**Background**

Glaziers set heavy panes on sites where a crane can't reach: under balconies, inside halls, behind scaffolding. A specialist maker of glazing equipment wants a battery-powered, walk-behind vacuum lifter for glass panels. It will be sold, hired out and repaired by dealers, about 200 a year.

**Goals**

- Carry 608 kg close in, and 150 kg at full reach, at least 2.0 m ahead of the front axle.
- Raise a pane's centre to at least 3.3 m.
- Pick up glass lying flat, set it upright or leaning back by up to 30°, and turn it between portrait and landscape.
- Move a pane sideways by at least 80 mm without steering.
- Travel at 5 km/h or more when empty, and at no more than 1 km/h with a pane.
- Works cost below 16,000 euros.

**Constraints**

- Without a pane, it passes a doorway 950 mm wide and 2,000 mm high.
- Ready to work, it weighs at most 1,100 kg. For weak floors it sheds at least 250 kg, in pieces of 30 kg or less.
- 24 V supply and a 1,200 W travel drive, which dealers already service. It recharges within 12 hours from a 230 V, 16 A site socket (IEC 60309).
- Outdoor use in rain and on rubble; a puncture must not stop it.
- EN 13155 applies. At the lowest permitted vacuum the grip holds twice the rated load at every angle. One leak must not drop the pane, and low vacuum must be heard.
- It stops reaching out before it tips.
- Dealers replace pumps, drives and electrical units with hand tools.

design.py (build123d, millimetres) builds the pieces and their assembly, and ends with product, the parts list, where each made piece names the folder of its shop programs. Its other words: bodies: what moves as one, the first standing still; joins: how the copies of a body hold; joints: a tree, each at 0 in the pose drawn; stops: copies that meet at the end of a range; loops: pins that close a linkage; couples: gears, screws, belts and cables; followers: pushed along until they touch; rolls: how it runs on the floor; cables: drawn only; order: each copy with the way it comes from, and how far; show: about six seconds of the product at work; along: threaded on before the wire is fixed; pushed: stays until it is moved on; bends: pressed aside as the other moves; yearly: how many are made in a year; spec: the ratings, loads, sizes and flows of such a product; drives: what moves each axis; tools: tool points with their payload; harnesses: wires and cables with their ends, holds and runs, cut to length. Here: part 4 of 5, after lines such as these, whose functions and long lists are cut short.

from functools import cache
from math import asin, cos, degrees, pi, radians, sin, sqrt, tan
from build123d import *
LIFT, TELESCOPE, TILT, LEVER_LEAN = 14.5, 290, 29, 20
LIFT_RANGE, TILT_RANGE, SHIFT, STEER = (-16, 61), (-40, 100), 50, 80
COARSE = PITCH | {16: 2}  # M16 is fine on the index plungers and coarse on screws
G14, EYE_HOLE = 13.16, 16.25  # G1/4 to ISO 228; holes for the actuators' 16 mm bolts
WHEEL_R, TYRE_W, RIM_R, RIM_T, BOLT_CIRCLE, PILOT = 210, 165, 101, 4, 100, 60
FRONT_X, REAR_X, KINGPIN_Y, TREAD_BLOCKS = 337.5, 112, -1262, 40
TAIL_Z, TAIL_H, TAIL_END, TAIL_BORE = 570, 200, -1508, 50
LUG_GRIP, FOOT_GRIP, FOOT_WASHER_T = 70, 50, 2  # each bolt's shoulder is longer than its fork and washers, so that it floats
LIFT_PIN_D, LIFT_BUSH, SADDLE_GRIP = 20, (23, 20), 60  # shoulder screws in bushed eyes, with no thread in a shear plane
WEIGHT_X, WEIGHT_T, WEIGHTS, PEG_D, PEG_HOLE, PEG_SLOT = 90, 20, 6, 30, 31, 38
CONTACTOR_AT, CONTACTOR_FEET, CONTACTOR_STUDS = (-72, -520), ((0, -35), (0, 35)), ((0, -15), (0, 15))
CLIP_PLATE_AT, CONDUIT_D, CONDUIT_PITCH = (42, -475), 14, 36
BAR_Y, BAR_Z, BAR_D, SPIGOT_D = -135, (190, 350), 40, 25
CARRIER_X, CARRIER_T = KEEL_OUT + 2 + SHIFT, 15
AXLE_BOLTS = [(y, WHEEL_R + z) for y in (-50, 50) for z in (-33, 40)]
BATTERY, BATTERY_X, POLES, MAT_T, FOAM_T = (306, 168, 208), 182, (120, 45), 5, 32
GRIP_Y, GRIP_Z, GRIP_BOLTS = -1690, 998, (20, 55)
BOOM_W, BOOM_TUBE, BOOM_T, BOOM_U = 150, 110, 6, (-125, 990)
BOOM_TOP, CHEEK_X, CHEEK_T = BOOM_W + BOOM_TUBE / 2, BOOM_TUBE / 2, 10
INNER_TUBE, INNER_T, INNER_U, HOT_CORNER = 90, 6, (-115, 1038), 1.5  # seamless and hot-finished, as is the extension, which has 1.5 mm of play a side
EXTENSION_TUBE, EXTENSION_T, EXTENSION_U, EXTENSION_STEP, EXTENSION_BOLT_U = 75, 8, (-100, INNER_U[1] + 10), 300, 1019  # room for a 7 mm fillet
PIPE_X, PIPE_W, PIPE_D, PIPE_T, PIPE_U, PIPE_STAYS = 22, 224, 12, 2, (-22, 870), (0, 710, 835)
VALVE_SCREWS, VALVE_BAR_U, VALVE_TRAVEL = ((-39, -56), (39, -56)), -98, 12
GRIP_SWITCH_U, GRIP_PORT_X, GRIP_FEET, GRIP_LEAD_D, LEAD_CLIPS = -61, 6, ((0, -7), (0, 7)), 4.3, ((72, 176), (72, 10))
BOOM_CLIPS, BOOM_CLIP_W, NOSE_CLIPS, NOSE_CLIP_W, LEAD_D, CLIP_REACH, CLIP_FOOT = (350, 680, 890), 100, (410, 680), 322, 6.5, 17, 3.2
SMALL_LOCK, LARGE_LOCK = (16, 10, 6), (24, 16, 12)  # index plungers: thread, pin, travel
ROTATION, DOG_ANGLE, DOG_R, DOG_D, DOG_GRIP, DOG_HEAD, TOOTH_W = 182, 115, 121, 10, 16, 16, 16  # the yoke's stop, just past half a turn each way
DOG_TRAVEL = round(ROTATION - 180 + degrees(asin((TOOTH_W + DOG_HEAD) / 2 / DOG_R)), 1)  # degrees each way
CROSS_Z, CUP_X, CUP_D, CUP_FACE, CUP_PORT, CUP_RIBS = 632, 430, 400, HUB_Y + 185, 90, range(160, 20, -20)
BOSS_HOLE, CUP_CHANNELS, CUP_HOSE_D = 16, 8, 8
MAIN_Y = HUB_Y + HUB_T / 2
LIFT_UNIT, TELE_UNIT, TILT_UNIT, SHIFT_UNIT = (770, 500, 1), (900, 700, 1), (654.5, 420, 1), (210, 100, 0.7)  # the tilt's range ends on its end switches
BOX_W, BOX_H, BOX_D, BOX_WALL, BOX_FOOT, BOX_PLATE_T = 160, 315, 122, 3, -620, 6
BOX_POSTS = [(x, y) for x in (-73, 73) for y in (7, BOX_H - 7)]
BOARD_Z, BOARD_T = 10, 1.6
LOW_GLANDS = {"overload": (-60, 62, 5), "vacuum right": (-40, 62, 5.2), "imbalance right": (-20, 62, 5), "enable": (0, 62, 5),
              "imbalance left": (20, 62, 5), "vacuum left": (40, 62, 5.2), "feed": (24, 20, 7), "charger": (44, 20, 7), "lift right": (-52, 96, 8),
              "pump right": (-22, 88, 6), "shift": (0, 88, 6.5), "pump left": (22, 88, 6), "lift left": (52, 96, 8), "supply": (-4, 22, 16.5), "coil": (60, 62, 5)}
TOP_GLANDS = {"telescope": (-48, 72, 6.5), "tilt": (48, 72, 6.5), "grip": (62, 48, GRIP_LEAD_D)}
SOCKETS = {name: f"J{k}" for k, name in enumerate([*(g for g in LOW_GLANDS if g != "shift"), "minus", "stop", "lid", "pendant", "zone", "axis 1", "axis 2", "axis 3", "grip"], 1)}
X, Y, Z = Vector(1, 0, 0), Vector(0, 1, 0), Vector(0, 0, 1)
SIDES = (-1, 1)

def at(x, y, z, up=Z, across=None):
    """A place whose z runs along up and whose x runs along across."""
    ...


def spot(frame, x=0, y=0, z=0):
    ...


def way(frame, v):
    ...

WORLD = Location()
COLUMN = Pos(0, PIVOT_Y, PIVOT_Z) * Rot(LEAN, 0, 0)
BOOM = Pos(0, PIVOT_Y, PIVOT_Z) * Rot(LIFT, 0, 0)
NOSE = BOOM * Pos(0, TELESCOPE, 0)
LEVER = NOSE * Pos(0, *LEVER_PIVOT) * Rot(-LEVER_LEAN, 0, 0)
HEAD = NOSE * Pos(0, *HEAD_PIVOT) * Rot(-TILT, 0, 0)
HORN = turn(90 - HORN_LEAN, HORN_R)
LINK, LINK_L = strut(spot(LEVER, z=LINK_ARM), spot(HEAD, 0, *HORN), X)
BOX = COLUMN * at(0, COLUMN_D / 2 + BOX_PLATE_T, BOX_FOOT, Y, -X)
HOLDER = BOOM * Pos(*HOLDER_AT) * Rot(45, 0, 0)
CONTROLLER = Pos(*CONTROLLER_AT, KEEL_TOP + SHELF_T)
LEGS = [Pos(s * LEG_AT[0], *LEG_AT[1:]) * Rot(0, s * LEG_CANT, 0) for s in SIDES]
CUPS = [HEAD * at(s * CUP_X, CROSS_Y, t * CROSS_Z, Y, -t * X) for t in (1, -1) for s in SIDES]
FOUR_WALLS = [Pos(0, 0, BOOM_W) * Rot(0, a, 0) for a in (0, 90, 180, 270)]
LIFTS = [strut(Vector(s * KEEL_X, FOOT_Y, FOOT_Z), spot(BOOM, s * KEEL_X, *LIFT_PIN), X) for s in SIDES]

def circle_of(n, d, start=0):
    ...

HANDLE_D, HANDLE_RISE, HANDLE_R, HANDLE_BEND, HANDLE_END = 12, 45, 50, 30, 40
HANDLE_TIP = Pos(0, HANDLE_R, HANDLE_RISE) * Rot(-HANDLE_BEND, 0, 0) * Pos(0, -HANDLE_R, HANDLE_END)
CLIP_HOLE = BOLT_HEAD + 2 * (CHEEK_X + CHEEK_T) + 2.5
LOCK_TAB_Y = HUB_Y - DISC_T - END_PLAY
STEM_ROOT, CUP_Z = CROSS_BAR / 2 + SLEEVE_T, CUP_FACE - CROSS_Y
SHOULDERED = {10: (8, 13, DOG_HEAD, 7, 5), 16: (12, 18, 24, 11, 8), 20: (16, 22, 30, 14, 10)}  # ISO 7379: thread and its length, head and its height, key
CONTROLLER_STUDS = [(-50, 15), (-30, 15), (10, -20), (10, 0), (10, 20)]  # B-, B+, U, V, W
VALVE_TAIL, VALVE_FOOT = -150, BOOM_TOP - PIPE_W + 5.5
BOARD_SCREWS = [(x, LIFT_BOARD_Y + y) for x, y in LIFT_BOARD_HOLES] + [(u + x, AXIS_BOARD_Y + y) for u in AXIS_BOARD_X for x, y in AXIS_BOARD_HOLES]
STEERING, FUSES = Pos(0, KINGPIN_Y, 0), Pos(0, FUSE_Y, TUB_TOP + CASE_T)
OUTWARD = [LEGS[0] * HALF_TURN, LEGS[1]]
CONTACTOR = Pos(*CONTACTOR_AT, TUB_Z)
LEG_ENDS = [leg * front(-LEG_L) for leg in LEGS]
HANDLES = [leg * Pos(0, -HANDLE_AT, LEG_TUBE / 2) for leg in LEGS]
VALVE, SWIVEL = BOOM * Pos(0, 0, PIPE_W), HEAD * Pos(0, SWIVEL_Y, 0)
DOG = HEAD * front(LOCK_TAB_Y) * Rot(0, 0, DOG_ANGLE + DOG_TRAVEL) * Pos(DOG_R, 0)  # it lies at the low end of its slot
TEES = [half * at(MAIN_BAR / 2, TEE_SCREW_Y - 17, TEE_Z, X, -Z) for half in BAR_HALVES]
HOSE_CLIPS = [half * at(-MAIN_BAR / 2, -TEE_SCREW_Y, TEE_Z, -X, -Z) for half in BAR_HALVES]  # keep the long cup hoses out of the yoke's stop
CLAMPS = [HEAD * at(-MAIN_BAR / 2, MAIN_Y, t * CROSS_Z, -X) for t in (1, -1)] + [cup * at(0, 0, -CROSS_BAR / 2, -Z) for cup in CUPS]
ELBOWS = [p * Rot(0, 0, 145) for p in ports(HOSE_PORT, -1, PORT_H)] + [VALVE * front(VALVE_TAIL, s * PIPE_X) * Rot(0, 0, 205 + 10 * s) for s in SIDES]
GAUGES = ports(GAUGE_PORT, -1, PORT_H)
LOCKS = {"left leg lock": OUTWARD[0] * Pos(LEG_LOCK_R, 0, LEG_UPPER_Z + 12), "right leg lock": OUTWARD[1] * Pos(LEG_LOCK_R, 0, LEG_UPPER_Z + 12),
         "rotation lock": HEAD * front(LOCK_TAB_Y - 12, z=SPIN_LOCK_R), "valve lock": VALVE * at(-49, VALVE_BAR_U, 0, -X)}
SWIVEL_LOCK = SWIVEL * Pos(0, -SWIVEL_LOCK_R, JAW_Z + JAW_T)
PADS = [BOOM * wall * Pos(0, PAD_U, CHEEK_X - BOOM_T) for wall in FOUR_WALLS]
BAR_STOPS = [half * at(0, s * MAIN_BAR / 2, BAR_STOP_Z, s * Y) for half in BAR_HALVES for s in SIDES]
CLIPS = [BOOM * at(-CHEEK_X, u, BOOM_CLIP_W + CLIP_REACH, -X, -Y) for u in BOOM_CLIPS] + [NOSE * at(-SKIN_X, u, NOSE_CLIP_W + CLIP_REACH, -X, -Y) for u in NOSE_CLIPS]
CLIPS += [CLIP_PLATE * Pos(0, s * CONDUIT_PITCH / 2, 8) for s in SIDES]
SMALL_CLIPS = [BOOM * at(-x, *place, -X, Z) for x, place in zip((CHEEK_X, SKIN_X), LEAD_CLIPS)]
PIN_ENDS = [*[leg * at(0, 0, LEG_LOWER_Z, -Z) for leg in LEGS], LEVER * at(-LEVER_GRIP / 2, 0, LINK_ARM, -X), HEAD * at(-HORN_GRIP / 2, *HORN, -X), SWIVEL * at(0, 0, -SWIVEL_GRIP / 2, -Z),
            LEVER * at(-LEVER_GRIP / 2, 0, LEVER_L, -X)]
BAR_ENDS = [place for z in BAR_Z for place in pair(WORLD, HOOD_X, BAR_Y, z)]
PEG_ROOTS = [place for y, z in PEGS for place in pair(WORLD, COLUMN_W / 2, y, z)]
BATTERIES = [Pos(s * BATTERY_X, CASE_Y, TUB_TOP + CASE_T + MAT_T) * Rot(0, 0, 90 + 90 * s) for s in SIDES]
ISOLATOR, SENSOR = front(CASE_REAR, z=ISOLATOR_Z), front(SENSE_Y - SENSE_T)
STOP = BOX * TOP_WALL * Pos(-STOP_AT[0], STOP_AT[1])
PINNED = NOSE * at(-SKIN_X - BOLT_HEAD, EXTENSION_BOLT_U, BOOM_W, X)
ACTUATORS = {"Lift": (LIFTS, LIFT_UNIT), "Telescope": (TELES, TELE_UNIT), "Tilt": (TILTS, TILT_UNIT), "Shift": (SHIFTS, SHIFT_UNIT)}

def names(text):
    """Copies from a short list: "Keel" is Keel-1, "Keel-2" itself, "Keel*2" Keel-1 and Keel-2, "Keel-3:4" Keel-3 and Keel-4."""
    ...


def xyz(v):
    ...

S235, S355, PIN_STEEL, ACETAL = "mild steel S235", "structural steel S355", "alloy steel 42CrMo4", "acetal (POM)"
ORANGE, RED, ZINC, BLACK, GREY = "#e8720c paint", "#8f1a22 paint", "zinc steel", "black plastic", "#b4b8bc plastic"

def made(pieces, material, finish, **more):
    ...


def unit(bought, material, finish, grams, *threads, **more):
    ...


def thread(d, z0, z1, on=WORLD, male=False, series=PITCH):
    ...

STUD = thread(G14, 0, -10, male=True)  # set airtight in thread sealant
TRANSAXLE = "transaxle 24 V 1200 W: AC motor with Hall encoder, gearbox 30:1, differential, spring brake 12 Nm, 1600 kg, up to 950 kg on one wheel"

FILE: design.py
TILLER_HEAD = "tiller head 24 V with throttles, belly button and two rockers"
SLIDE_VALVE, GAUGE, CUP = "twin 3/2 hand slide valve G1/4 with sensing ports", "stainless vacuum gauge 50, -1 to 0 bar, rear G1/4", "suction cup 400 with replaceable seal"
LINK_BEARING = "spherical plain bearing GE20 UK-2RS, PTFE-lined, 20 x 35 x 16, 67 kN"
PLUNGER, STOP_BUTTON, ISOLATOR_SWITCH = "index plunger M16x1.5, short, pin 10, travel 6", "one-piece emergency stop 22 mm, twist release, 1 NC, 24 V 3 A", "battery isolator 24 V 200 A with key"
LARGE_PLUNGER = "index plunger M24x2, short, hardened pin 16, travel 12"
ENCLOSURE = "enclosure 160 x 315 x 126, IP65, with cable glands"
# The large motor and its gears turn a ball screw at 36 rpm, with 28 Nm at 8 A and 32 Nm at the boards' limit of 9 A; the lead alone sets force and speed
RATING = {"Lift": (32000, 3), "Telescope": (16000, 6), "Tilt": (26000, 3.6), "Shift": (6000, 5)}  # newtons, mm a second
PEAK = 9 / 8
SCREW_LEAD = {"Lift": 5, "Telescope": 10, "Tilt": 6, "Shift": 8}
FASTENERS = {  # screws in steel that have no lock nut are set with medium thread locker
    "ISO10642 M12x30": "Weight screw", "ISO7380 M5x8": "Clip screw", "ISO7380 M5x10": "Pad screw", "ISO7380 M6x12": "Deck screw, Hood screw", "ISO7380 M6x16": "Sector screw",
    "ISO7380 M8x16": "Case screw, Grip screw", "ISO7380 M10x16": "Roller screw, End screw, Cup screw",
    "ISO4762 M3x8": "Board screw", "ISO4762 M3x20": "Grip switch screw", "ISO4762 M4x8": "Panel screw, Earth screw", "ISO4762 M4x16": "Box lid screw", "ISO4762 M5x8": "Box screw",
    "ISO4762 M5x10": "Tee screw", "ISO4762 M5x12": "Valve screw, Controller screw, Contactor screw", "ISO4762 M5x16": "Imbalance screw", "ISO4762 M5x45": "Overload screw",
    "ISO7089 M5": "Overload washer, Pad washer", "ISO7040 M5": "Overload nut", "ISO4762 M6x8": "Bar stop screw",
    "ISO4762 M6x16": "Case lid screw, Pump screw, Fuse screw", "ISO4762 M8x50": "Shift bolt", "ISO4762 M10x75": "Tiller bolt",
    "ISO4762 M16x160": "Anchor bolt", "ISO4017 M8x16": "Flag bolt", "ISO4017 M12x20": "Front wheel bolt, Rear wheel bolt", "ISO4017 M12x25": "Bar bolt, Pivot bolt, Lever bolt, Head bolt",
    "ISO4017 M12x30": "Axle bolt", "ISO7040 M8": "Shift nut, Dog nut", "ISO7040 M10": "Tiller nut", "ISO7040 M12": "Lug nut", "ISO7040 M16": "Foot nut, Anchor nut",
    "ISO7040 M20": "Hub nut", "ISO4032 M12": "Adjuster nut", "BEARING 6005": "Hub bearing inner, Hub bearing outer"}


def shoulder_screw(d, grip, grams):
    size, length = SHOULDERED[d][:2]
    return unit(f"shoulder screw ISO 7379 {d} x {grip}, M{size}, 12.9", "steel", "blackened steel", grams, thread(size, -grip, -grip - length, male=True, series=COARSE))


def actuator_pieces(kind):
    (closed, stroke, k), (force, speed) = ACTUATORS[kind][1], RATING[kind]
    name = f"electric linear actuator 24 V, {force} N, {speed} mm/s, stroke {stroke}, with gearbox, {'ball' if k == 1 else 'lead'} screw, brake and end switches"
    name += ", and a signal switch set at 70 degrees of tilt" * (kind == "Tilt")
    parts = {"housing": ("aluminium", "#26282b paint", 1700 * k ** 3), "motor": ("steel", ZINC, 1500 * k ** 3), "gear": ("steel", "steel", 140 * k ** 3),
             "bearing": ("steel", "steel", 80 * k ** 3), "spindle": ("steel", "steel", (340 + 2.6 * stroke) * k * k),
             "barrel": ("aluminium", "aluminium", 1.4 * closed * k * k), "rod": ("stainless steel", "chrome", 2.5 * closed * k * k)}
    if kind == "Lift":
        parts["bush"] = ("steel with bronze and PTFE lining", "tin-plated steel", 15)
    return {f"{kind} {part}": unit(name, material, finish, round(grams)) for part, (material, finish, grams) in parts.items()}


PIECES = {
    **made("Floor plate, Keel, Middle wall, Corner wall, Cross rib, Deck tab, Foot lug, Divider, Column cap, Pivot boss, Port boss, Tail beam, "
           "Steering tube, Steering stop, Weight peg, Clip plate, Sensor shelf, Sensor web, Sensor plate, Shift tab, Controller shelf, Box plate, Upper leg jaw, Lower leg jaw, "
           "Carrier plate, Carrier tab, Tiller hub, Tiller plate, Tiller tie, Leg knuckle, Leg tube, Leg sector, Leg handle, Roller stub, Boom tube, Boom cap, Mouth bar, Cheek, "
           "Anchor block, Saddle, Lifting eye, Pipe stay, Valve lug, Holder arm, Inner tube, Inner cap, Telescope lug, Collar plate, Extension tube, Bulkhead, Nose plate, Adjuster lug", S355, ORANGE),
    **made("Tub wall, Left column, Right column, Charger panel, Deck, Pump cover, Case floor, Case wall, Battery stop, Case lid, "
           "Hood skin, Hood side, Mudguard, Vacuum pipe, Pendant holder, Holder foot", S235, ORANGE),
    **made("Weight", S235, RED),
    **made("Weight cap, Steering post, Steering lug, Rear hub, Hub spacer, Pivot flag, Pin washer, Nose hub, Lever plate, Rod spacer, Link boss, "
           "Tilt link, Head side, Horn, Upper jaw, Lower jaw, Swivel block, Index plate, Lock tab, Spindle washer, Yoke hub, Yoke disc, Main bar, Cross sleeve, "
           "Crossbar, Cup sleeve, Knob boss, Cup stem, Pad keeper, Adjuster eye", S355, ZINC),
    **made("Kingpin, Stub axle, Leg pin, Pivot pin, Extension bolt, Nose pin, Head pin, Lever pin, Horn pin, Swivel pin, Spindle", PIN_STEEL, ZINC),
    **made("Guide bar", PIN_STEEL, "chrome"),
    **made("Leg roller, Wear pad, Wear button", ACETAL, "white plastic"),
    **made("Battery mat", "rubber EPDM", "black rubber"),
    **made("Cup spring, Pad shim, Button shim", "stainless steel 304", "stainless steel"),
    **made("Lift board, Axis board", "FR4", "green"),
    **{piece: {"bought": standard, **({} if "ISO4762" in standard else {"finish": ZINC})} for standard, pieces in FASTENERS.items() for piece in pieces.split(", ")},
    **{piece: entry for kind in ACTUATORS for piece, entry in actuator_pieces(kind).items()},
    **dict.fromkeys(("Roller washer", "End washer"), unit("large washer ISO 7093 M10", "steel", ZINC, 12)),
    "Foot bolt": shoulder_screw(LIFT_PIN_D, FOOT_GRIP, 225),
    "Saddle bolt": shoulder_screw(LIFT_PIN_D, SADDLE_GRIP, 250),
    "Lug bolt": shoulder_screw(16, LUG_GRIP, 160),
    "Stop dog": shoulder_screw(DOG_D, DOG_GRIP, 24),
    "Dog washer": unit("small washer ISO 7092 10", "steel", ZINC, 2),
    "Load spring": unit("crest-to-crest wave spring for bore 45 and shaft 35, free length 23, 400 N at 10.5", "spring steel", "steel", 16),
    "Drain plug": unit("screw plug DIN 908 G1/4 with captive seal", "brass", "brass", 16, thread(G14, 0, -11, male=True)),
    "Weld nut": unit("weld nut DIN 929 M6", "steel", ORANGE, 3, thread(6, 0, 5)),
    "Rivet nut": unit("blind rivet nut M6, knurled, thin head", "steel", ZINC, 3, thread(6, -5, -13)),
    "Earth washer": unit("serrated washer DIN 6798 M4", "spring steel", ZINC, 0.2),
    "Stem ring": unit("O-ring 21 x 2.5", "rubber NBR", "black rubber", 0.5),
    "Deck trim": unit("self-adhesive edge trim for 3 mm sheet, cut to length", "rubber EPDM", "black rubber", 12),
    "Wall trim": unit("edge trim for 10 mm plate, cut to length", "rubber EPDM", "black rubber", 20),
    "Cable bush": unit("rubber cable bush, bore 40, for a 44 hole in 25 mm", "rubber EPDM", "black rubber", 12),
    "Hub washer": unit("support washer 25 x 35 x 3", "steel", ZINC, 11),
    "Foot washer": unit("support washer DIN 988 20 x 28 x 2", "steel", ZINC, 5),
    "Cup washer": unit("sealing washer 10.5 x 35 x 3, bonded", "steel", ZINC, 19),
    "Kingpin bush": unit("wrapped composite bush 35 x 39 x 30", "steel with bronze and PTFE lining", "tin-plated steel", 53),
    "Boss bush": unit("wrapped composite bush 20 x 23 x 15", "steel with bronze and PTFE lining", "tin-plated steel", 11),
    "Link bush": unit(LINK_BEARING, "bearing steel 100Cr6", "blackened steel", 32),
    "Link ball": unit(LINK_BEARING, "bearing steel 100Cr6", "ground steel", 35),
    "Swivel bush": unit("flanged composite bush 20 x 23 x 21.5, flange 30", "steel with bronze and PTFE lining", "tin-plated steel", 20),
    "Nose bush": unit("flanged composite bush 25 x 28 x 21.5, flange 35", "steel with bronze and PTFE lining", "tin-plated steel", 24),
    "Pivot bush": unit("flanged composite bush 30 x 34 x 26, flange 42", "steel with bronze and PTFE lining", "tin-plated steel", 46),
    "Guide bush": unit("flanged composite bush 40 x 44 x 26, flange 53", "steel with bronze and PTFE lining", "tin-plated steel", 62),
    "Yoke bush": unit("flanged composite bush 45 x 50 x 26, flange 58", "steel with bronze and PTFE lining", "tin-plated steel", 85),
    "Thrust bearing shaft washer": unit("banded kingpin thrust bearing 35 x 52 x 12, sealed", "bearing steel 100Cr6", "ground steel", 53),
    "Thrust bearing housing washer": unit("banded kingpin thrust bearing 35 x 52 x 12, sealed", "bearing steel 100Cr6", "ground steel", 31),
    "Axle housing": unit(TRANSAXLE, "aluminium and steel", "aluminium", 15000,
                         *[thread(12, s * CARRIER_X, s * (CARRIER_X - 14), Pos(y, z - WHEEL_R)) for s in SIDES for y, z in AXLE_BOLTS]),
    "Drive motor": unit(TRANSAXLE, "steel", "black paint", 12000),
    "Drive brake": unit(TRANSAXLE, "steel", ZINC, 2000),
    "Half shaft": unit(TRANSAXLE, "steel", ZINC, 4000, *[thread(12, 0, -14, Pos(*p)) for p in circle_of(4, BOLT_CIRCLE)]),
    "Tyre": unit("tyre 16 x 6.50-8, foam filled, 950 kg", "rubber", "black rubber", 13000),
    "Front rim": unit("steel rim 5.375 x 8, 4 x 100, pilot 60, 950 kg", "steel", "#b9bdc4 paint", 3000),
    "Rear rim": unit("steel rim 5.375 x 8, 5 x 100, pilot 60", "steel", "#b9bdc4 paint", 3000),
    "Grip body": unit(TILLER_HEAD, "PA6-GF30", "#4d5058 plastic", 900, *[thread(8, 25, 8, at(0, y, 0, s * X)) for s in SIDES for y in GRIP_BOLTS]),
    **dict.fromkeys(("Left grip bow", "Right grip bow"), unit(TILLER_HEAD, "PA6-GF30", BLACK, 200)),
    "Throttle": unit(TILLER_HEAD, "PA6", "#f08020 plastic", 35),
    "Rocker": unit(TILLER_HEAD, "PA6", "#f08020 plastic", 6),
    "Belly button": unit(TILLER_HEAD, "PA6", "#b01c28 plastic", 30),
    "Leg knob": unit("five-lobe knob 50, M12 bush", "PA6", BLACK, 40, thread(HANDLE_D, 0, 16)),
    "Star knob": unit("five-lobe knob 50, M10x25 stud of class 10.9 with dog point", "steel stud in PA6", BLACK, 60, thread(10, 0, -20, male=True)),
    "Plunger body": unit(PLUNGER, "steel", ZINC, 28, thread(16, 0, -12, male=True)),
    "Plunger pin": unit(PLUNGER, "steel pin with a PA6 knob", BLACK, 36),
    "Large plunger body": unit(LARGE_PLUNGER, "steel", ZINC, 65, thread(24, 0, -12, male=True)),
    "Large plunger pin": unit(LARGE_PLUNGER, "steel pin with a PA6 knob", BLACK, 95),
    "Bolt clip": unit("R-clip 3.2 mm, for 12 to 16 mm pin, DIN11024, zinc-plated", "spring steel", ZINC, 8, flexible=True),
    "Adjuster stud": unit("stud DIN 976 M12x80, 8.8", "steel", ZINC, 58, thread(12, 0, 80, male=True)),
    "Castle nut": unit("castle nut DIN 935 M24x2", "steel", ZINC, 115, thread(24, 0, 19)),
    "Spring pin": unit("coiled spring pin 5 x 40", "spring steel", ZINC, 4),
    "Main bar plug": unit("tube end plug for tube 50 x 50 x 5", "LDPE", BLACK, 14),
    "Crossbar plug": unit("tube end plug for tube 45 x 45 x 5", "LDPE", BLACK, 10),
    "Cup plate": unit(CUP, "aluminium", "aluminium", 3200, thread(G14, CUP_Z - 26, CUP_Z - 12, Pos(0, CUP_PORT))),
    "Cup seal": unit(CUP, "rubber EPDM", "#2c2d2f rubber", 1100),
    "Cup coupling": unit("quick coupling G1/4 for hose 8", "brass", "nickel", 80, STUD),
    "Hose tee": unit("push-in tee for hose 8, with foot", "brass", "nickel", 55),
    "Pipe union": unit("compression union, pipe 12 to hose 8", "brass", "brass", 35),
    "Hose elbow": unit("swivel elbow G1/4 with pressed hose sleeve", "steel", ZINC, 130, STUD),
    "Valve body": unit(SLIDE_VALVE, "brass", "brass", 620, *[thread(G14, VALVE_TAIL, VALVE_TAIL + 12, at(s * PIPE_X, 0, 0, Y)) for s in SIDES],
                       *[thread(3, VALVE_FOOT, BOOM_TOP - PIPE_W, Pos(x, GRIP_SWITCH_U + y)) for x, y in GRIP_FEET]),
    "Valve slide": unit(SLIDE_VALVE, "aluminium", "aluminium", 120),
    "Valve knob": unit(SLIDE_VALVE, "bakelite", BLACK, 7),
    "Gauge case": unit(GAUGE, "stainless steel", "stainless steel", 85, thread(G14, 0, -11, male=True)),
    "Gauge dial": unit(GAUGE, "aluminium", "white paint", 3),
    "Gauge pointer": unit(GAUGE, "aluminium", "black paint", 0.3),
    "Gauge window": unit(GAUGE, "PC", "clear", 3),
    "Vacuum pump": unit("diaphragm vacuum pump 24 V 70 W, 32 l/min, -0.8 bar", "aluminium", "dark grey paint", 2000),
    "Check valve": unit("check valve with filter G1/4, for hose 8", "brass", "brass", 110, STUD),
    "Vacuum switch": unit("vacuum switch G1/4, 24 V 2 A, two contacts: one opens at -0.70 bar and shuts at -0.65, the other is shut beyond -0.60", "brass", BLACK, 70, STUD),
    "Grip switch": unit("twin flange vacuum switch with port seals, 24 V 0.5 A: one contact is shut with both ports beyond -0.60 bar, the other with both under -0.05", "PBT", BLACK, 20),
    "Battery": unit("AGM lead-acid battery 12 V 105 Ah, M8 front terminals", "lead in PP", "#3a3d42 plastic", 30000),
    "Battery pad": unit("self-adhesive foam block 80 x 40 x 32", "foam", "black rubber", 8),
    "Isolator": unit(ISOLATOR_SWITCH, "PA6", BLACK, 110, thread(25, 0, 18, male=True)),
    "Isolator key": unit(ISOLATOR_SWITCH, "PA6", "red plastic", 10),
    "Isolator nut": unit("panel nut M25x1.5", "PA6", BLACK, 4, thread(25, 0, 7)),
    "Fuse block": unit("fuse block 32 V with bolt-down fuses 100 A and 60 A and two blade fuses 15 A, one on a way of its own", "PBT", BLACK, 110),
    "Contactor": unit("sealed DC contactor 80 A, one normally open pole on M6 studs, coil 24 V 10 W", "PBT", BLACK, 300),
    "Stay grommet": unit("rubber grommet, bore 5, for a 12 hole in 6 mm", "rubber", "black rubber", 1),
    "Grommet": unit("rubber grommet, bore 18, for a 25 hole", "rubber", "black rubber", 4),
    "Floor grommet": unit("rubber grommet, bore 27, for a 34 hole", "rubber", "black rubber", 6),
    "Drive controller": unit("AC motor controller 24 V, 250 A peak, with 10 A control fuse, main contactor, brake output and creep input, set to 0.5 km/h", "aluminium", "#303236 paint", 1200),
    "Control box": unit(ENCLOSURE, "PC", GREY, 750, *[thread(4, BOX_D, BOX_D - 14, Pos(*p)) for p in BOX_POSTS], *[thread(3, BOARD_Z, 2, Pos(*p)) for p in BOARD_SCREWS]),
    "Box lid": unit("lid of the " + ENCLOSURE, "PC", GREY, 230),
    "Stop button": unit(STOP_BUTTON, "PA6", "yellow plastic", 42, thread(22, 0, -13, male=True)),
    "Stop head": unit(STOP_BUTTON, "PA6", "red plastic", 14),
    "Warning lamp": unit("LED pilot lamp 22 mm, 24 V 0.5 W", "PC", "yellow plastic", 18, thread(22, 0, -13, male=True)),
    "Buzzer": unit("panel buzzer 22 mm, 24 V 0.5 W", "PA6", BLACK, 18, thread(22, 0, -13, male=True)),
    "Battery meter": unit("battery indicator 22 mm, 24 V 0.5 W", "PC", BLACK, 30, thread(22, 0, -13, male=True)),
    "Panel nut": unit("panel nut M22x1.5", "PA6", BLACK, 3, thread(22, 0, 6)),
    "Charger": unit("sealed lead-acid charger 230 V to 24 V 12 A, fused, class II, IP67", "aluminium", "#2a78c8 paint", 1500),
    "Mains inlet": unit("appliance inlet IEC 60309 230 V 16 A, 3 poles", "PA6", "#2068b8 plastic", 150),
    "Overload switch": unit("plunger limit switch 24 V 3 A, metal body, IP66", "zinc", "#3c4468 paint", 260),
    "Imbalance switch": unit("compact limit switch with adjustable plunger, 24 V 2 A, IP67", "zinc", BLACK, 110),
    "Pendant": unit("hand pendant, eight keys and a hold-to-run enabling key, 24 V 1 A, with magnet back and a coiled lead of 4 m", "ABS", "#d8dadc plastic", 190),
    "Pendant socket": unit("panel socket M16, 12 poles, IP67, with leads", "PA6", BLACK, 20, thread(22, 0, -13, male=True), thread(16, 18, 8) | {"pitch": 0.75}),
    "Pendant plug": unit("cable plug M16, 12 poles, IP67", "PA6", GREY, 14, thread(16, 18, 9, male=True) | {"pitch": 0.75}),
    "Conduit clip": unit("conduit clip 14 for one M5 screw", "PA6", BLACK, 3),
    "Lead clip": unit("cable clip 4.3 for one M5 screw", "PA6", BLACK, 1),
    "Hose clip": unit("cable clip 8 for one M5 screw", "PA6", BLACK, 2),
    "Pane": unit("float glass pane 1900 x 2860 x 10", "glass", "clear", 136000, prop=True),
}


def join(how, *groups):
    """Each group is "copies > copies": all of the first with all of the second, or, with "=", one with one."""
    out = []
    for group in groups:
        a, b = (names(text) for text in group.replace(" = ", " > ").split(" > "))
        out += [[p, q, how] for p, q in (zip(a, b) if " = " in group else ((p, q) for p in a for q in b))]
    return out


JOINS = [
    *join("weld",  # MIG
          "Floor plate > Keel*2, Tub wall*2, Middle wall, Corner wall*4, Cross rib*2, Left column, Right column, Divider", "Middle wall > Keel*2", "Keel*2, Keel*2 = Corner wall*4", "Keel*2 = Cross rib*2",
          "Tub wall*2, Tub wall*2 = Corner wall*4", "Tub wall*2 = Upper leg jaw*2", "Tub wall*2 = Lower leg jaw*2", "Tub wall-1 > Deck tab*2", "Tub wall-2 > Deck tab-3:4",
          "Keel-1 > Foot lug*2, Shift tab*2", "Keel-2 > Foot lug-3:4", "Controller shelf > Keel*2",
          "Left column, Right column > Divider, Pivot boss, Tail beam, Sensor shelf, Box plate", "Left column, Right column = Column cap*2", "Divider > Pivot boss, Column cap*2, Sensor web",
          "Left column > Port boss-1, Port boss-3, Port boss-5, Port boss-7, Weight peg-1, Cross rib-1, Tub wall-1",
          "Right column > Port boss-2, Port boss-4, Port boss-6, Port boss-8, Weight peg-2, Cross rib-2, Tub wall-2, Clip plate",
          "Tail beam > Steering tube, Steering stop, Weight peg-3:4", "Sensor shelf > Sensor web, Sensor plate", "Box plate > Charger panel",
          "Case floor > Case wall*2, Battery stop*2, Weld nut*2", "Case wall-1 > Case wall-2",
          "Hood skin > Hood side*2", "Hood side*2 = Mudguard*2", "Carrier plate-2 > Carrier tab*2",
          "Steering post > Kingpin, Steering lug, Stub axle*2", "Tiller plate*2 > Tiller hub, Tiller tie*3",
          "Leg tube*2 = Leg knuckle*2", "Leg tube*2 = Roller stub*2", "Leg tube*2 = Leg handle*2",
          "Boom tube > Boom cap, Mouth bar, Cheek*2, Saddle, Lifting eye, Pipe stay*3, Valve lug", "Cheek*2 > Anchor block-1", "Pipe stay*3 > Vacuum pipe*2",
          "Holder arm > Cheek-2, Pendant holder", "Pendant holder > Holder foot", "Inner tube > Inner cap, Telescope lug, Collar plate*2", "Telescope lug > Collar plate*2",
          "Bulkhead > Extension tube, Nose plate*2", "Nose plate*2 > Anchor block-2", "Nose plate*2 = Adjuster lug*2",
          "Nose hub-1 > Lever plate*2", "Lever plate*2 = Rod spacer*2", "Tilt link > Link boss",
          "Nose hub-2 > Head side*2, Horn*2", "Head side*2 > Upper jaw, Lower jaw", "Upper jaw > Horn*2", "Swivel block > Index plate, Spindle", "Spindle > Lock tab",
          "Main bar*2 > Yoke hub, Yoke disc", "Cross sleeve*2 = Crossbar*2", "Cross sleeve*2, Cup sleeve*4 = Knob boss*6", "Cup sleeve*4 = Cup stem*4"),
    *join("press", "Keel*2, Keel*2 = Guide bush*4", "Steering tube > Kingpin bush*2", "Pivot boss > Pivot bush*2", "Nose hub-1 > Nose bush*2", "Nose hub-2 > Nose bush-3:4",
          "Tilt link > Link bush", "Link boss > Boss bush*2", "Swivel block > Swivel bush*2", "Yoke hub > Yoke bush*2", "Rear hub-1 > Hub bearing outer*2", "Rear hub-2 > Hub bearing outer-3:4",
          "Main bar*2 = Main bar plug*2", "Crossbar-1 > Crossbar plug*2", "Crossbar-2 > Crossbar plug-3:4",
          "Spindle > Spring pin", "Gauge case*2 = Gauge dial*2", "Gauge case*2 = Gauge pointer*2"),
    *join("press", "Tyre*4 = Front rim*2, Rear rim*2"),  # the foam filling presses the beads onto the rim
    *join("crimp", "Vacuum pipe*2 = Pipe union*2", "Vacuum pipe*2 > Valve body"),  # a nut squeezes a ring into the pipe
    *join("crimp", "Gauge case*2 = Gauge window*2", "Case wall*2 = Rivet nut*2"),
    *join("glue", "Case lid > Battery pad*2", "Case floor > Battery mat*2", "Deck > Deck trim"),
    *join("rests", "Battery*2 = Battery mat*2"),
    *join("magnet", "Pendant > Pendant holder"),
]

# Actuators: name, kind, copy, the link that carries the rear eye, the link that the rod pushes
RAMS = (("left lift", "Lift", 1, "frame", "boom"), ("right lift", "Lift", 2, "frame", "boom"), ("telescope", "Telescope", 1, "boom", "inner tube"),
        ("tilt", "Tilt", 1, "nose", "lever"), ("side shift", "Shift", 1, "frame", "carrier"))
SWINGING = [ram for ram in RAMS if ram[1] != "Shift"]


def ram_case(kind, k=1):
    return ", ".join(f"{kind} {part}-{k}" for part in ("housing", "motor", "gear", "bearing", "barrel") + ("bush",) * (kind == "Lift"))


def ram_rod(kind, k=1):
    return f"{kind} rod-{k}" + f", Lift bush-{k + 2}" * (kind == "Lift")


def whole_ram(kind, k=1):
    return f"{ram_case(kind, k)}, {kind} spindle-{k}, {ram_rod(kind, k)}"


HANDS = ((1, "left", -1), (2, "right", 1))
# Throttles, rockers, buttons, key, switch plungers and gauge pointers move in their units, the cups give 5 mm on their springs and the foot bolts 4 mm in their slots,
# but each counts with the link that carries it
BODIES = {
    "frame": "Floor plate",
    "carrier": "Guide bar*2, Carrier plate*2, Carrier tab*2, Pin washer-5:8, Bar bolt*4, Shift bolt-2, Shift nut-2, Shift rod, Axle housing, Drive motor, Drive brake, Axle bolt*8, "
               "Hood skin, Hood side*2, Mudguard*2, Hood screw*4",
    **{f"{hand} front wheel": f"Half shaft-{k}, Front rim-{k}, Tyre-{k}, Front wheel bolt-{4 * k - 3}:{4 * k}" for k, hand, s in HANDS},
    "steering": "Kingpin, Steering post, Steering lug, Stub axle*2, Hub bearing inner*4, Hub spacer*2, Hub washer*2, Hub nut*2, Thrust bearing shaft washer, Tiller hub, "
                "Tiller plate*2, Tiller tie*3, Tiller bolt, Tiller nut, Grip body, Left grip bow, Right grip bow, Throttle*2, Belly button, Rocker*2, Grip screw*4",
    **{f"{hand} rear wheel": f"Rear hub-{k}, Hub bearing outer-{2 * k - 1}:{2 * k}, Rear rim-{k}, Tyre-{k + 2}, Rear wheel bolt-{5 * k - 4}:{5 * k}" for k, hand, s in HANDS},
    **{f"{hand} leg": f"Leg tube-{k}, Leg knuckle-{k}, Leg sector-{k}, Sector screw-{2 * k - 1}:{2 * k}, Roller stub-{k}, Roller washer-{k}, Roller screw-{k}, "
                      f"Leg handle-{k}, Leg knob-{k}" for k, hand, s in HANDS},
    **{f"{hand} roller": f"Leg roller-{k}" for k, hand, s in HANDS},
    "boom": "Boom tube, Boom cap, Mouth bar, Cheek*2, Anchor block-1, Saddle, Lifting eye, Pipe stay*3, Vacuum pipe*2, Valve lug, Holder arm, Pendant holder, Holder foot, Pendant, Pivot pin, "
            "Pivot flag*2, Pivot bolt*2, Flag bolt*2, Wear pad*4, Pad shim*4, Pad keeper*4, Pad screw*8, Saddle bolt*2, Anchor bolt, Anchor nut, Valve body, Valve screw*2, Pipe union*2, Hose elbow-3:4, "
            "Pad washer*8, Plunger body-4, Conduit clip*3, Clip screw*3, Grip switch, Grip switch screw*2, Stay grommet, Lead clip*2, Clip screw-8:9",
    "valve": "Valve slide, Valve knob",
    "inner tube": "Inner tube, Inner cap, Telescope lug, Collar plate*2, Wear button*4, Button shim*4, Lug bolt, Lug nut",
    "extension bolt": "Extension bolt",
    "bolt clip": "Bolt clip",
    "nose": "Extension tube, Bulkhead, Nose plate*2, Anchor block-2, Adjuster lug*2, Adjuster eye*2, Adjuster stud*2, Adjuster nut*4, Nose pin, Head pin, Pin washer*4, "
            "Lever bolt*2, Head bolt*2, Anchor bolt-2, Anchor nut-2, Conduit clip-4:5, Clip screw-4:5",
    "lever": "Nose hub-1, Nose bush*2, Lever plate*2, Rod spacer*2, Lever pin*2, End washer-3, End screw-3, End washer-6, End screw-6",
    "link": "Tilt link, Link boss, Link bush, Link ball, Boss bush*2",
    "head": "Nose hub-2, Nose bush-3:4, Head side*2, Horn*2, Upper jaw, Lower jaw, Horn pin, Swivel pin, End washer-4:5, End screw-4:5, Large plunger body",
    "swivel": "Swivel block, Swivel bush*2, Index plate, Spindle, Lock tab, Spindle washer, Castle nut, Spring pin, Plunger body-3",
    "stop dog": "Stop dog, Dog washer*2, Dog nut",
    "yoke": "Yoke hub, Yoke bush*2, Yoke disc, Main bar*2, Main bar plug*2, Bar stop screw*4, Cross sleeve*2, Crossbar*2, Crossbar plug*4, Cup sleeve*4, Knob boss*6, Star knob*6, Cup stem*4, "
            "Stem ring*4, Cup spring*4, Cup plate*4, Cup seal*4, Cup washer*4, Cup screw*4, Cup coupling*4, Hose tee*2, Tee screw*2, Hose clip*2, Clip screw-10:11",
    "pane": "Pane",
    "swivel lock": "Large plunger pin",
    **{lock: f"Plunger pin-{k}" for k, lock in enumerate(LOCKS, 1)},
    **{f"{name} case": ram_case(kind, k) for name, kind, k, *_ in SWINGING},
    **{f"{name} rod": ram_rod(kind, k) for name, kind, k, *_ in SWINGING},
    **{f"{name} screw": f"{kind} spindle-{k}" for name, kind, k, *_ in RAMS},
}


def joint(name, kind, on, moves, frame, axis, limits=None, **more):
    return {"name": name, "type": kind, "on": on, "moves": moves, "at": xyz(spot(frame)), "axis": xyz(way(frame, axis)), **({"range": xyz(limits)} if limits else {}), **more}


def ram_joints(name, kind, k, base, pushed):
    (frame, length), (closed, stroke, _) = ACTUATORS[kind][0][k - 1], ACTUATORS[kind][1]
    if kind == "Shift":
        return [joint(f"{name} screw", "hinge", base, f"{name} screw", frame, Z)]
    return [joint(f"{name} swing", "hinge", base, f"{name} case", frame, X),
            joint(f"{name} stroke", "slide", f"{name} case", f"{name} rod", frame, Z, (closed - length, closed + stroke - length)),
            joint(f"{name} screw", "hinge", f"{name} case", f"{name} screw", frame, Z)]


LOCK_TRAVEL, SWIVEL_LOCK_TRAVEL, BOLT_OUT = SMALL_LOCK[2], LARGE_LOCK[2], {"bolt clip": 50, "extension bolt": 160}
JOINTS = [
    joint("side shift", "slide", "frame", "carrier", Pos(0, BAR_Y, BAR_Z[0]), X, (-SHIFT, SHIFT)),
    *[joint(f"{hand} drive", "hinge", "carrier", f"{hand} front wheel", Pos(s * FRONT_X, 0, WHEEL_R), -X) for k, hand, s in HANDS],
    # Once the tail weighs less than 400 N on the kingpin, the load spring lifts it, by up to 4 mm, and with it the overload switch, whose slots set the point
    joint("steering", "hinge", "frame", "steering", STEERING * Pos(0, 0, TAIL_Z), Z, (-STEER, STEER), holds_by="hand"),
    *[joint(f"{hand} rear wheel", "hinge", "steering", f"{hand} rear wheel", STEERING * Pos(s * REAR_X, 0, WHEEL_R), -X) for k, hand, s in HANDS],
    *[joint(f"{hand} leg", "hinge", "frame", f"{hand} leg", LEGS[k - 1], s * Z, (0, 90), after={f"{hand} leg lock": LOCK_TRAVEL}, holds_by=names(f"Plunger pin-{k}, Leg sector-{k}"))
      for k, hand, s in HANDS],
    *[joint(f"{hand} roller", "hinge", f"{hand} leg", f"{hand} roller", LEG_ENDS[k - 1], Z) for k, hand, s in HANDS],
    joint("lift", "hinge", "frame", "boom", BOOM, X, [a - LIFT for a in LIFT_RANGE]),
    # Forward, as drawn, joins chambers and cups; back shuts the chambers and vents the cups
    joint("valve", "slide", "boom", "valve", VALVE * Pos(PIPE_X, VALVE_BAR_U, 0), -Y, (0, VALVE_TRAVEL), after={"valve lock": LOCK_TRAVEL}, holds_by=names("Plunger pin-4, Valve slide")),
    joint("telescope", "slide", "boom", "inner tube", BOOM * Pos(0, BOOM_U[1], BOOM_W), Y, (-TELESCOPE, TELE_UNIT[1] - TELESCOPE)),
    joint("extension bolt", "slide", "inner tube", "extension bolt", PINNED, -Z, (0, BOLT_OUT["extension bolt"]), comes_out=True, after={"bolt clip": BOLT_OUT["bolt clip"]}),
    joint("bolt clip", "slide", "inner tube", "bolt clip", PINNED * Pos(0, 0, CLIP_HOLE), -X, (0, BOLT_OUT["bolt clip"]), comes_out=True, holds_by=names("Bolt clip, Extension bolt")),
    joint("extension", "slide", "inner tube", "nose", NOSE * Pos(0, INNER_U[1], BOOM_W), Y, (0, 3 * EXTENSION_STEP), comes_out=True, after=BOLT_OUT,
          holds_by=names("Extension bolt, Extension tube")),
    joint("tilt", "hinge", "nose", "head", HEAD, -X, [a - TILT for a in TILT_RANGE]),
    joint("tilt lever", "hinge", "nose", "lever", LEVER, -X),
    joint("tilt link", "hinge", "lever", "link", LINK, X),
    joint("swivel", "hinge", "head", "swivel", SWIVEL, Z, (-90, 90), after={"swivel lock": SWIVEL_LOCK_TRAVEL}, holds_by=names("Large plunger pin, Index plate")),
    # The stop keeps the yoke from winding up its hoses. Crossbars and cups slide to the other holes of their bars, but count as one body with it
    joint("rotation", "hinge", "swivel", "yoke", HEAD * Pos(0, MAIN_Y, 0), Y, (-ROTATION, ROTATION), after={"rotation lock": LOCK_TRAVEL}, holds_by=names("Plunger pin-3, Yoke disc")),
    joint("stop dog", "hinge", "swivel", "stop dog", HEAD * Pos(0, LOCK_TAB_Y, 0), Y, (0, 2 * DOG_TRAVEL)),
    joint("pane", "slide", "yoke", "pane", HEAD * Pos(0, CUP_FACE, 0), Y, (0, 100), loose=True, holds_by=names("Cup seal, Pane")),
    # Each plunger's own spring pushes it home
    *[joint(lock, "slide", on, lock, frame, Z, (0, LOCK_TRAVEL)) for (lock, frame), on in zip(LOCKS.items(), ("frame", "frame", "swivel", "boom"))],
    joint("swivel lock", "slide", "head", "swivel lock", SWIVEL_LOCK, Z, (0, SWIVEL_LOCK_TRAVEL)),
    *[j for ram in RAMS for j in ram_joints(*ram)],
]
LOOPS = [{"between": ["link", "head"], "at": xyz(spot(HEAD, 0, *HORN)), "axis": [1, 0, 0]},
         *[{"between": [f"{name} rod", pushed], "at": xyz(spot(frame, z=length)), "axis": [1, 0, 0]}
           for name, kind, k, base, pushed in SWINGING for frame, length in [ACTUATORS[kind][0][k - 1]]]]
COUPLES = [{"follows": f"{name} screw", "drive": f"{name} stroke" if kind != "Shift" else name, "ratio": 360 / SCREW_LEAD[kind],
            "between": names(f"{kind} spindle-{k}, {kind} rod-{k}"), "unit": True} for name, kind, k, *_ in RAMS]


# ---- Order of assembly. Each weldment leaves the line to be bored and coated before anything is pressed or screwed into it
def put(text, toward=Z, travel=80, frame=WORLD):
    """One step for each part of the text between semicolons."""
    return [{"put": names(part), "from": xyz(way(frame, toward)), "travel": travel} for part in text.split("; ")]


def steered(text, *moves, frame=WORLD):
    """Several straight moves, from its place outward."""
    return [{"put": names(text), "path": [xyz(way(frame, move)) for move in moves]}]


def sides(text, travel=80, frame=WORLD, first=1, toward=X):
    """Odd copies come from the left, even ones from the right."""
    return [step for piece in text.split("; ") for k, s in enumerate(SIDES, first) for step in put(f"{piece}-{k}", s * toward, travel, frame)]


def along(text, places, travel=60, first=1):
    """Each copy comes along the z of its own place."""
    return [step for piece in text.split("; ") for k, place in enumerate(places, first) for step in put(", ".join(f"{p}-{k}" for p in piece.split(", ")), Z, travel, place)]


def group(name, *steps):
    return [{"group": name, "steps": [step for some in steps for step in some]}]


def plunger(k):
    return put(f"Plunger body-{k}, Plunger pin-{k}", Z, 22, list(LOCKS.values())[k - 1])

def end_pin(pin, k, travel):
    return put(pin, -Z, travel, PIN_ENDS[k - 1]) + put(f"End washer-{k}; End screw-{k}", Z, 25, PIN_ENDS[k - 1])


ORDER = [step for steps in (
    # Each chamber is leak-tested with the other one open. Column, tail and keels are each welded and bored before they are joined, while they fit the mill.
    put("Floor plate; Divider"), put("Pivot boss; Right column", X, 110), put("Left column", -X), put("Column cap*2", frame=COLUMN), put("Port boss*4", -Y, 30, COLUMN),
    put("Port boss-5:8; Box plate", Y, 30, COLUMN),
    group("tail", put("Tail beam; Steering tube; Steering stop", -Z, 260), sides("Weight peg", first=3)),
    group("keels", put("Keel-1; Middle wall; Shift tab-1; Shift tab-2; Keel-2", X), put("Foot lug*4; Controller shelf")),
    put("@tail; Sensor shelf; Sensor web; Sensor plate", -Y), sides("Weight peg"), put("Clip plate", X), put("@keels; Cross rib*2", Z, 140), put("Charger panel", -X),
    sides("Tub wall; Lower leg jaw; Upper leg jaw"), put("Corner wall*2", Y), put("Corner wall-3:4; Deck tab*4", Z, 140), put("Drain plug*2", -Z, 20),
    sides("Guide bush; Pivot bush", 40), sides("Guide bush", 40, first=3), put("Kingpin bush-1", -Z, 40), put("Kingpin bush-2", Z, 40),

    put("Wall trim", -Y, 20), sides("Cable bush", 35, toward=-X), put("Check valve*2; Vacuum switch*2", Y, 20, COLUMN),
    put("Vacuum pump*2; Pump screw*4; Contactor; Contactor screw*2; Imbalance switch*2; Imbalance screw*2", Z, 140),
    put(whole_ram("Shift"), Y, 130), put("Shift bolt-1", Z, 50), put("Shift nut-1", -Z, 15),
    group("right carrier", put("Carrier plate-2; Carrier tab-1; Carrier tab-2", -X)), put("@right carrier", X), put("Shift bolt-2", Z, 50), put("Shift nut-2", -Z, 15),
    put("Guide bar*2; Carrier plate-1", -X, 420), along("Pin washer", BAR_ENDS, first=5), along("Bar bolt", BAR_ENDS),
    put("Axle housing, Drive motor, Drive brake, Half shaft*2", -Z, 300), *[sides("Axle bolt", first=k) for k in (1, 3, 5, 7)], put("Drive controller; Controller screw*4"),

    group("tiller", put("Tiller hub; Tiller plate-1", -X), put("Tiller tie*3; Tiller plate-2", X),
          put("Grip body, Left grip bow, Right grip bow, Throttle*2, Belly button, Rocker*2", -Y), sides("Grip screw"), sides("Grip screw", first=3)),
    *[group(f"{hand} hub", put(f"Rear hub-{k}; Hub bearing inner-{2 * k - 1}, Hub bearing outer-{2 * k - 1}", -s * X),
            put(f"Hub spacer-{k}; Hub bearing inner-{2 * k}, Hub bearing outer-{2 * k}", s * X)) for k, hand, s in HANDS],
    group("kingpin", put("Steering post; Kingpin"), put("Steering lug", -Y), sides("Stub axle"), put("Thrust bearing shaft washer, Thrust bearing housing washer; Load spring", Z, 400)),
    put("@tiller", -Y, 150), put("@kingpin", -Z, 400), put("Tiller bolt", -X), put("Tiller nut", X), put("@left hub", -X, 130), put("@right hub", X, 130), sides("Hub washer; Hub nut"),
    put("Overload switch; Overload screw*2", -Y), put("Overload washer*2; Overload nut*2", Y, 15), put("Conduit clip-6:7; Clip screw-6:7", X, 20),
    *[group(f"{hand} leg", put(f"Leg tube-{k}; Leg knuckle-{k}; Leg handle-{k}; Leg sector-{k}; Sector screw-{2 * k - 1}:{2 * k}", frame=LEGS[k - 1]),
            put(f"Roller stub-{k}; Leg roller-{k}; Roller washer-{k}; Roller screw-{k}", -Y), put(f"Leg knob-{k}", Z, 30, HANDLES[k - 1] * HANDLE_TIP))
      + put(f"@{hand} leg", X, 150, OUTWARD[k - 1]) + end_pin(f"Leg pin-{k}", k, 90) + plunger(k) for k, hand, s in HANDS],

    along("Gauge case, Gauge dial, Gauge pointer, Gauge window", GAUGES, 15), along("Hose elbow", ELBOWS[:2], 15),
    put("Control box; Box screw*4; Lift board, Axis board*3; Board screw*12", Z, 130, BOX), put("Stop button, Stop head", Z, 50, STOP), put("Panel nut-1", -Z, 40, STOP),
    put("Charger, Mains inlet, Earth washer; Earth screw; Panel screw*8", -X),
    group("battery case", put("Case floor; Case wall-1; Case wall-2; Battery stop*2"), put("Weld nut*2", -Z), sides("Rivet nut", 20, toward=Y),
          steered("Isolator", 50 * Y, 120 * Z), put("Isolator nut", -Y), put("Grommet", Y, 10), put("Floor grommet", Z, 10),
          [put("Isolator key", -Y, 20)[0] | {"turn": {"at": xyz(spot(ISOLATOR)), "axis": [0, 1, 0], "angle": 90}}], put("Fuse block; Fuse screw*2", Z, 260)),
    group("deck", put("Deck; Deck trim", -Y, 120)), steered("@deck", 170 * Z, 1100 * Y),
    *[steered(f"Pump cover-{k}", 25 * s * X, 90 * Z, 250 * s * X) for k, hand, s in HANDS],
    along("Deck screw", [WORLD] * 8, 40), put("@battery case; Case screw*4", Z, 40), put("Battery mat*2; Battery*2", Z, 260),
    group("hood", put("Hood skin"), sides("Hood side; Mudguard")), put("@hood", Z, 350), sides("Hood screw"), sides("Hood screw", first=3),
    *[group(f"{hand} {axle.lower()} wheel", put(f"{axle} rim-{k}; Tyre-{k + more}", s * X, 170)) + put(f"@{hand} {axle.lower()} wheel", s * X, 200)
      + put(f"{axle} wheel bolt-{n * k - n + 1}:{n * k}", s * X) for axle, more, n in (("Front", 0, 4), ("Rear", 2, 5)) for k, hand, s in HANDS],

    group("boom", put("Boom tube; Saddle; Lifting eye; Pipe stay*3; Valve lug", Z, 110, BOOM), put("Boom cap", -Y, 30, BOOM), sides("Cheek"), put("Anchor block-1, Mouth bar", -Z, 80, BOOM), put("Holder arm", X),
          put("Pendant holder", frame=HOLDER), put("Holder foot", -Y, 30, HOLDER), put("Vacuum pipe*2", Y, 900, BOOM),
          put("Pipe union*2, Stay grommet", Y, 30, BOOM), steered("Valve body, Valve slide, Valve knob", -14 * Y, 80 * Z, frame=BOOM),
          put("Hose elbow-3; Hose elbow-4", -Y, 30, BOOM), put("Valve screw*2; Grip switch; Grip switch screw*2", Z, 40, BOOM), plunger(4)),
    put("@boom", Z, 200, BOOM), put("Pivot pin", -X, 140), sides("Pivot flag; Pivot bolt; Flag bolt", 30),
    *[put(whole_ram("Lift", k), Y, 60, LIFTS[k - 1][0]) for k in (1, 2)], sides("Foot washer; Foot bolt; Saddle bolt", 90), sides("Foot washer", 25, first=3, toward=-X), sides("Foot nut", 30, toward=-X),
    group("inner tube", put("Inner tube; Telescope lug", -Z, 30, BOOM), sides("Collar plate", 30), put("Inner cap", -Y, 30, BOOM),
          along("Button shim; Wear button; Wear pad; Pad shim; Pad keeper", PADS)),
    put("@inner tube", Y, 900, BOOM), *[put(f"Pad washer-{2 * k + 1}:{2 * k + 2}; Pad screw-{2 * k + 1}:{2 * k + 2}", Z, 20, BOOM * wall) for k, wall in enumerate(FOUR_WALLS)],
    put(whole_ram("Telescope"), -Z, 60, BOOM), put("Anchor bolt-1, Lug bolt", -X, 160), put("Anchor nut-1, Lug nut", X, 30),
    *[group(f"{hand} nose plate", put(f"Nose plate-{k}; Adjuster lug-{k}", s * X)) for k, hand, s in HANDS],
    group("nose", put("Extension tube; Bulkhead", Y, 30, BOOM), put("@left nose plate", -X), put("@right nose plate", X), put("Anchor block-2", -Y, 60, BOOM)),
    put("@nose", Y, 1200, BOOM), put("Extension bolt", -X, BOLT_OUT["extension bolt"]), put("Bolt clip", -X, 50, PINNED),
    *[group(f"{hand} lever plate", put(f"Lever plate-{k}; Rod spacer-{k}", -s * X)) for k, hand, s in HANDS],
    group("link", put("Tilt link; Link boss; Link bush, Link ball", X), sides("Boss bush", 20)),
    group("lever", put("Nose hub-1; @left lever plate", -X), put("@right lever plate", X), sides("Nose bush"), put("@link", Z, 80, LINK), end_pin("Lever pin", 3, 100)),
    put("@lever", Z, 200, BOOM), put("Nose pin-1", X, 140), sides("Pin washer; Lever bolt"),
    group("head", put("Nose hub-2"), sides("Horn; Head side"), put("Upper jaw; Lower jaw", Y, 80, HEAD), sides("Nose bush", first=3)),
    *[group(f"{hand} adjuster", put(f"Adjuster eye-{k}; Adjuster stud-{k}; Adjuster nut-{k}", -Y, 60, BOOM)) + put(f"@{hand} adjuster", Y, 60, BOOM) for k, hand, s in HANDS],
    put("@head", Y, 150, BOOM), put("Head pin", X, 190), end_pin("Horn pin", 4, 60),
    put("Adjuster nut-3:4", -Y, 35, BOOM), sides("Pin washer", first=3), sides("Head bolt"),
    put(whole_ram("Tilt"), Z, 100, BOOM), put("Anchor bolt-2", -X, 160), put("Anchor nut-2", X, 30), end_pin("Lever pin-2", 6, 100),
    along("Conduit clip; Clip screw", CLIPS[:5], 20), put("Lead clip*2; Clip screw-8:9", -X, 20),
    group("swivel", put("Swivel block; Index plate", frame=HEAD), put("Spindle; Lock tab", Y, 130, HEAD), put("Swivel bush-1", -Z, 40, HEAD), put("Swivel bush-2", Z, 40, HEAD),
          put("Stop dog", -Z, 35, DOG), put("Dog washer-1; Dog washer-2; Dog nut", Z, 20, DOG)),
    put("@swivel", Y, 120, HEAD), end_pin("Swivel pin", 5, 145), put("Large plunger body, Large plunger pin", Z, 30, HEAD), plunger(3),
    group("yoke", put("Yoke hub; Main bar-1", frame=HEAD), put("Main bar-2", -Z, 80, HEAD), put("Yoke disc; Yoke bush-1", -Y, 40, HEAD), put("Yoke bush-2", Y, 40, HEAD),
          along("Hose tee; Tee screw", TEES), along("Hose clip", HOSE_CLIPS), along("Clip screw", HOSE_CLIPS, first=10)),
    put("@yoke; Spindle washer; Castle nut", Y, 110, HEAD), put("Spring pin", X, 45),
    *[group(f"cup {k}", put(f"Cup sleeve-{k}; Knob boss-{k + 2}", -Z, 30, cup), put(f"Cup stem-{k}; Stem ring-{k}; Cup spring-{k}; Cup plate-{k}, Cup seal-{k}; Cup washer-{k}; Cup screw-{k}", frame=cup),
            put(f"Cup coupling-{k}", -Z, 20, cup)) for k, cup in enumerate(CUPS, 1)],
    *[group(f"crossbar {k}", put(f"Cross sleeve-{k}; Crossbar-{k}", Y, 30, HEAD), put(f"Knob boss-{k}", -X)) + put(f"@crossbar {k}; Main bar plug-{k}", -s * Z, 250, HEAD)
      + put(f"@cup {2 * k - 1}", -X, 110) + put(f"@cup {2 * k}", X, 110) + sides("Crossbar plug", first=2 * k - 1) for k, hand, s in HANDS],
    along("Star knob", CLAMPS, 30), along("Bar stop screw", BAR_STOPS, 15), put("Pendant", frame=HOLDER),

    group("box lid", put("Box lid; Warning lamp, Buzzer, Battery meter, Pendant socket", Z, 40, BOX), put("Panel nut-2:5", -Z, 30, BOX)), put("@box lid; Box lid screw*4; Pendant plug", Z, 40, BOX),
    group("case lid", put("Case lid; Battery pad*2", -Z)), put("@case lid"), sides("Case lid screw", 20, toward=Y),
    *[sides("Weight", 140, first=2 * k + 1) for k in range(WEIGHTS)], along("Weight cap; Weight screw", PEG_ROOTS), put("Pane", Y, 100, HEAD),
) for step in steps]

# ---- Wiring
# 24 V: two 12 V 105 Ah batteries in series, isolator, fuse block.
# 230 V: inlet to the charger, which has its own fuse; the inlet's earth pin is bonded to the frame at a screw of its own.
# 15 A fuse, on the battery's side of the isolator: the charger, 12 A, so that it charges with the key out.
# 100 A fuse: drive controller, which runs the 1200 W motor (62 A) on U, V and W, its brake and its Hall encoder, and reads the tiller head.
#   It only creeps unless the lift board grants FAST: overload switch shut, vacuum held, boom under 20 degrees, and EMPTY from the grip switch, which gates FAST in hardware.
# 60 A fuse, then the contactor: lift board, 38 A with every actuator at work and 46 A at their limits. It drives both lift actuators (10 A fuses, limited to 9 A) and counts their pulses,
#   and reads pendant, overload and imbalance switches. Three axis boards (10 A fuses, limited to 9 A) drive telescope, side shift and tilt.
#   ZONE, from the tilt actuator, opens past 70 degrees of tilt: the boom then stops at 30 degrees, and a boom that is higher stops the tilt there.
# 15 A fuse: AUX, RUN and vacuum, with a 5 A fuse for each circuit. The first contact of its vacuum switch works its pump's relay (3 A); the second holds up a watch relay.
# AUX, 2 A: battery meter, lamp and buzzer. A watch relay that drops, by low vacuum, a broken lead or a blown fuse, sounds the alarm and stops lifting and reaching out.
#   A third is held up by the grip switch, on the cups' side of the valve: by GRIP (both circuits hold) or by EMPTY (both are vented). The lamp goes out only with GRIP.
# RUN, 2 A through the stop button: feeds the 5 V of all four boards and the drive's main contactor, and through the pendant's enabling key the contactor's COIL (0.4 A).
#   Pressing the stop or letting go of that key takes the power off all five bridges, whatever a key or a board does. Pumps and alarm stay live.
FREE = {  # free lengths between the ends and holds of each harness
    "battery link": [106], "battery plus": [67], "isolator": [160], "drive plus": [265], "drive minus": [250], "phase W": [225], "phase V": [290], "phase U": [350],
    "brake and encoder": [225], "tiller": [450, 475, 1295], "supply": [55, 53, 430, 150, 765], "contactor": [325], "coil": [100, 535],
    "grip": [180, 385, 195, 180], "feed": [47, 1060], "charge link": [140], "enable": [100, 1070],
    "overload": [100, 365, 500], "charger": [47, 285], "mains": [165], "shift": [320, 905], "telescope": [69, 445, 255],
    "tilt": [54, 19, 30, 685, 330, 210, 1165, 270, 310, 160], "pendant": [330], "axis 1": [75],
    "axis 2": [75], "axis 3": [75], "stop": [125], "lid": [250, 125, 50, 80], "lift left": [150, 605], "imbalance left": [100, 350], "vacuum left": [100, 325],
    "pump left": [145, 583], "pump hose left": [293], "boom hose left": [450], "cup hose 3": [870], "cup hose 2": [335, 935], "lift right": [150, 605],
    "imbalance right": [100, 350], "vacuum right": [100, 325], "pump right": [145, 563], "pump hose right": [313], "boom hose right": [440], "cup hose 1": [900],
    "cup hose 4": [335, 845], "earth": [62]}
IN_TUB, IN_CASE, LAST = "Panel screw-8", "Battery-2", "Pendant-1"
CONDUIT = "conduit 10"
LABELLED = {"keyed": "a numbered sleeve on each lead"}  # the actuators' plugs are alike; those of switches, pumps and stop circuit all differ


def end(copy, frame, *where, out=Z, by="lead", row=None, **more):
    return {"on": names(copy)[0], "by": by, "at": xyz(spot(frame, *where)), "out": xyz(way(frame, Vector(out).normalized())), **({"row": xyz(way(frame, row))} if row else {}), **more}


def stud(copy, frame, *where, out, size=8):
    return end(copy, frame, *where, out=out, by=f"ring M{size}", row=Z if where[2] > 0 else -Z)


def socket(name, **more):
    return {"board": "Lift board-1", "ref": SOCKETS[name], "fitted_in_place": True, **(LABELLED if name.startswith(("lift", "axis")) else {}), **more}


def motor_socket(k):
    return socket(f"axis {k}") | {"board": f"Axis board-{k}", "ref": "J2"}


def hold(how, copy, frame, *where, along=Y):
    return {how: names(copy)[0], "at": xyz(spot(frame, *where)), "along": xyz(way(frame, Vector(along).normalized()))}


def gland(name):
    x, z, d = (LOW_GLANDS | TOP_GLANDS)[name]
    return hold("by", "Control box", BOX, x, -5, z, along=-Y) if name in LOW_GLANDS else hold("by", "Control box", BOX, x, BOX_H + 5, z)


def clip(k, piece="Conduit clip"):
    places, d = {"Conduit clip": (CLIPS, CONDUIT_D), "Lead clip": (SMALL_CLIPS, GRIP_LEAD_D), "Hose clip": (HOSE_CLIPS, CUP_HOSE_D)}[piece]
    return hold("by", f"{piece}-{k}", places[k - 1], 0, -CLIP_REACH, d / 2 + 2, along=X)


def by(frame, *points):
    return [xyz(spot(frame, *p)) for p in points]


def harness(name, after, *ways, **load):
    """Each way lists its ends and holds, with the points and the cover between them."""
    ends, holds, runs, lengths = {}, {}, [], iter(FREE.get(name, ()))
    for stops in ways:
        run = None
        for stop in stops:
            if isinstance(stop, str):
                run["cover"] = stop
            elif isinstance(stop, list):
                run["via"] += stop
            else:
                known, letter = (holds, "h") if "along" in stop and stop.get("by") != "strip" else (ends, "e")
                key = next((k for k, v in known.items() if v == stop), f"{letter}{len(known) + 1}")
                known[key] = stop
                if run:
                    runs.append(run | {"via": [run["via"][0], next(lengths, 0), *run["via"][1:], key]})
                run = {"via": [key]}
    return {"name": name, "after": after, "ends": ends, "holds": holds, "runs": runs, **load}


COLOURS = ("brown", "blue", "black", "white", "green", "yellow", "grey", "pink", "red", "orange", "violet")


def cable(name, after, kind, d, nets, amps, *run):
    """One cable, pin to like pin."""
    cores = [[net, str(k), str(k), colour, amps if len(nets.split()) == 2 or net[-2:] in ("MA", "MB") else min(amps, 1)]
             for k, (net, colour) in enumerate(zip(nets.split(), COLOURS), 1)]
    return harness(name, after, run, cables=[{"kind": kind, "d": d, "from": "e1", "to": "e2", "cores": cores}])


def boxed(name, after, kind, nets, amps, *run, first=None, inside=()):
    """A cable from its socket in the control box, through its gland."""
    return cable(name, after, kind, (LOW_GLANDS | TOP_GLANDS)[name][2], nets, amps, first or socket(name), by(BOX, *inside), gland(name), *run)


def power(name, after, net, colour, *run):
    return harness(name, after, run, wires=[[net, "e1.1", "e2.1", f"16 mm2 silicone {colour}", 62]])


def hose(name, after, kind, d, *run):
    return harness(name, after, run, cables=[{"kind": f"{kind} hose", "d": d, "from": "e1", "to": "e2"}])


def fitting(copy, frame, *where, out=Z):
    return end(copy, frame, *where, out=out, by="fitting")


def pole(k, s, out):
    return stud(f"Battery-{k}", BATTERIES[k - 1], POLES[0], s * POLES[1], BATTERY[2], out=out)


def ram_lead(kind, k=1):
    scale = ACTUATORS[kind][1][2]
    return end(f"{kind} housing-{k}", ACTUATORS[kind][0][k - 1][0], 0, 62 * scale, 240 * scale)


def controller_plug(pins, y):
    return end("Drive controller", CONTROLLER, -71, y, 25, out=-X, by=f"Mini-Fit 2x{pins // 2}", row=Y, fitted_in_place=True)


def controller_stud(k, out):
    return stud("Drive controller", CONTROLLER, *CONTROLLER_STUDS[k], 45, out=out, size=6)


def contactor_stud(k, out):
    return stud("Contactor", CONTACTOR, *CONTACTOR_STUDS[k], 62, out=out, size=6)


def supply_stud(name):
    return socket(name, by="ring M5", out=xyz(way(BOX, -Y)))


def fuse_terminal(x):
    return end("Fuse block", FUSES, x, -12, 20, by="ferrule", row=Y, pitch=7)
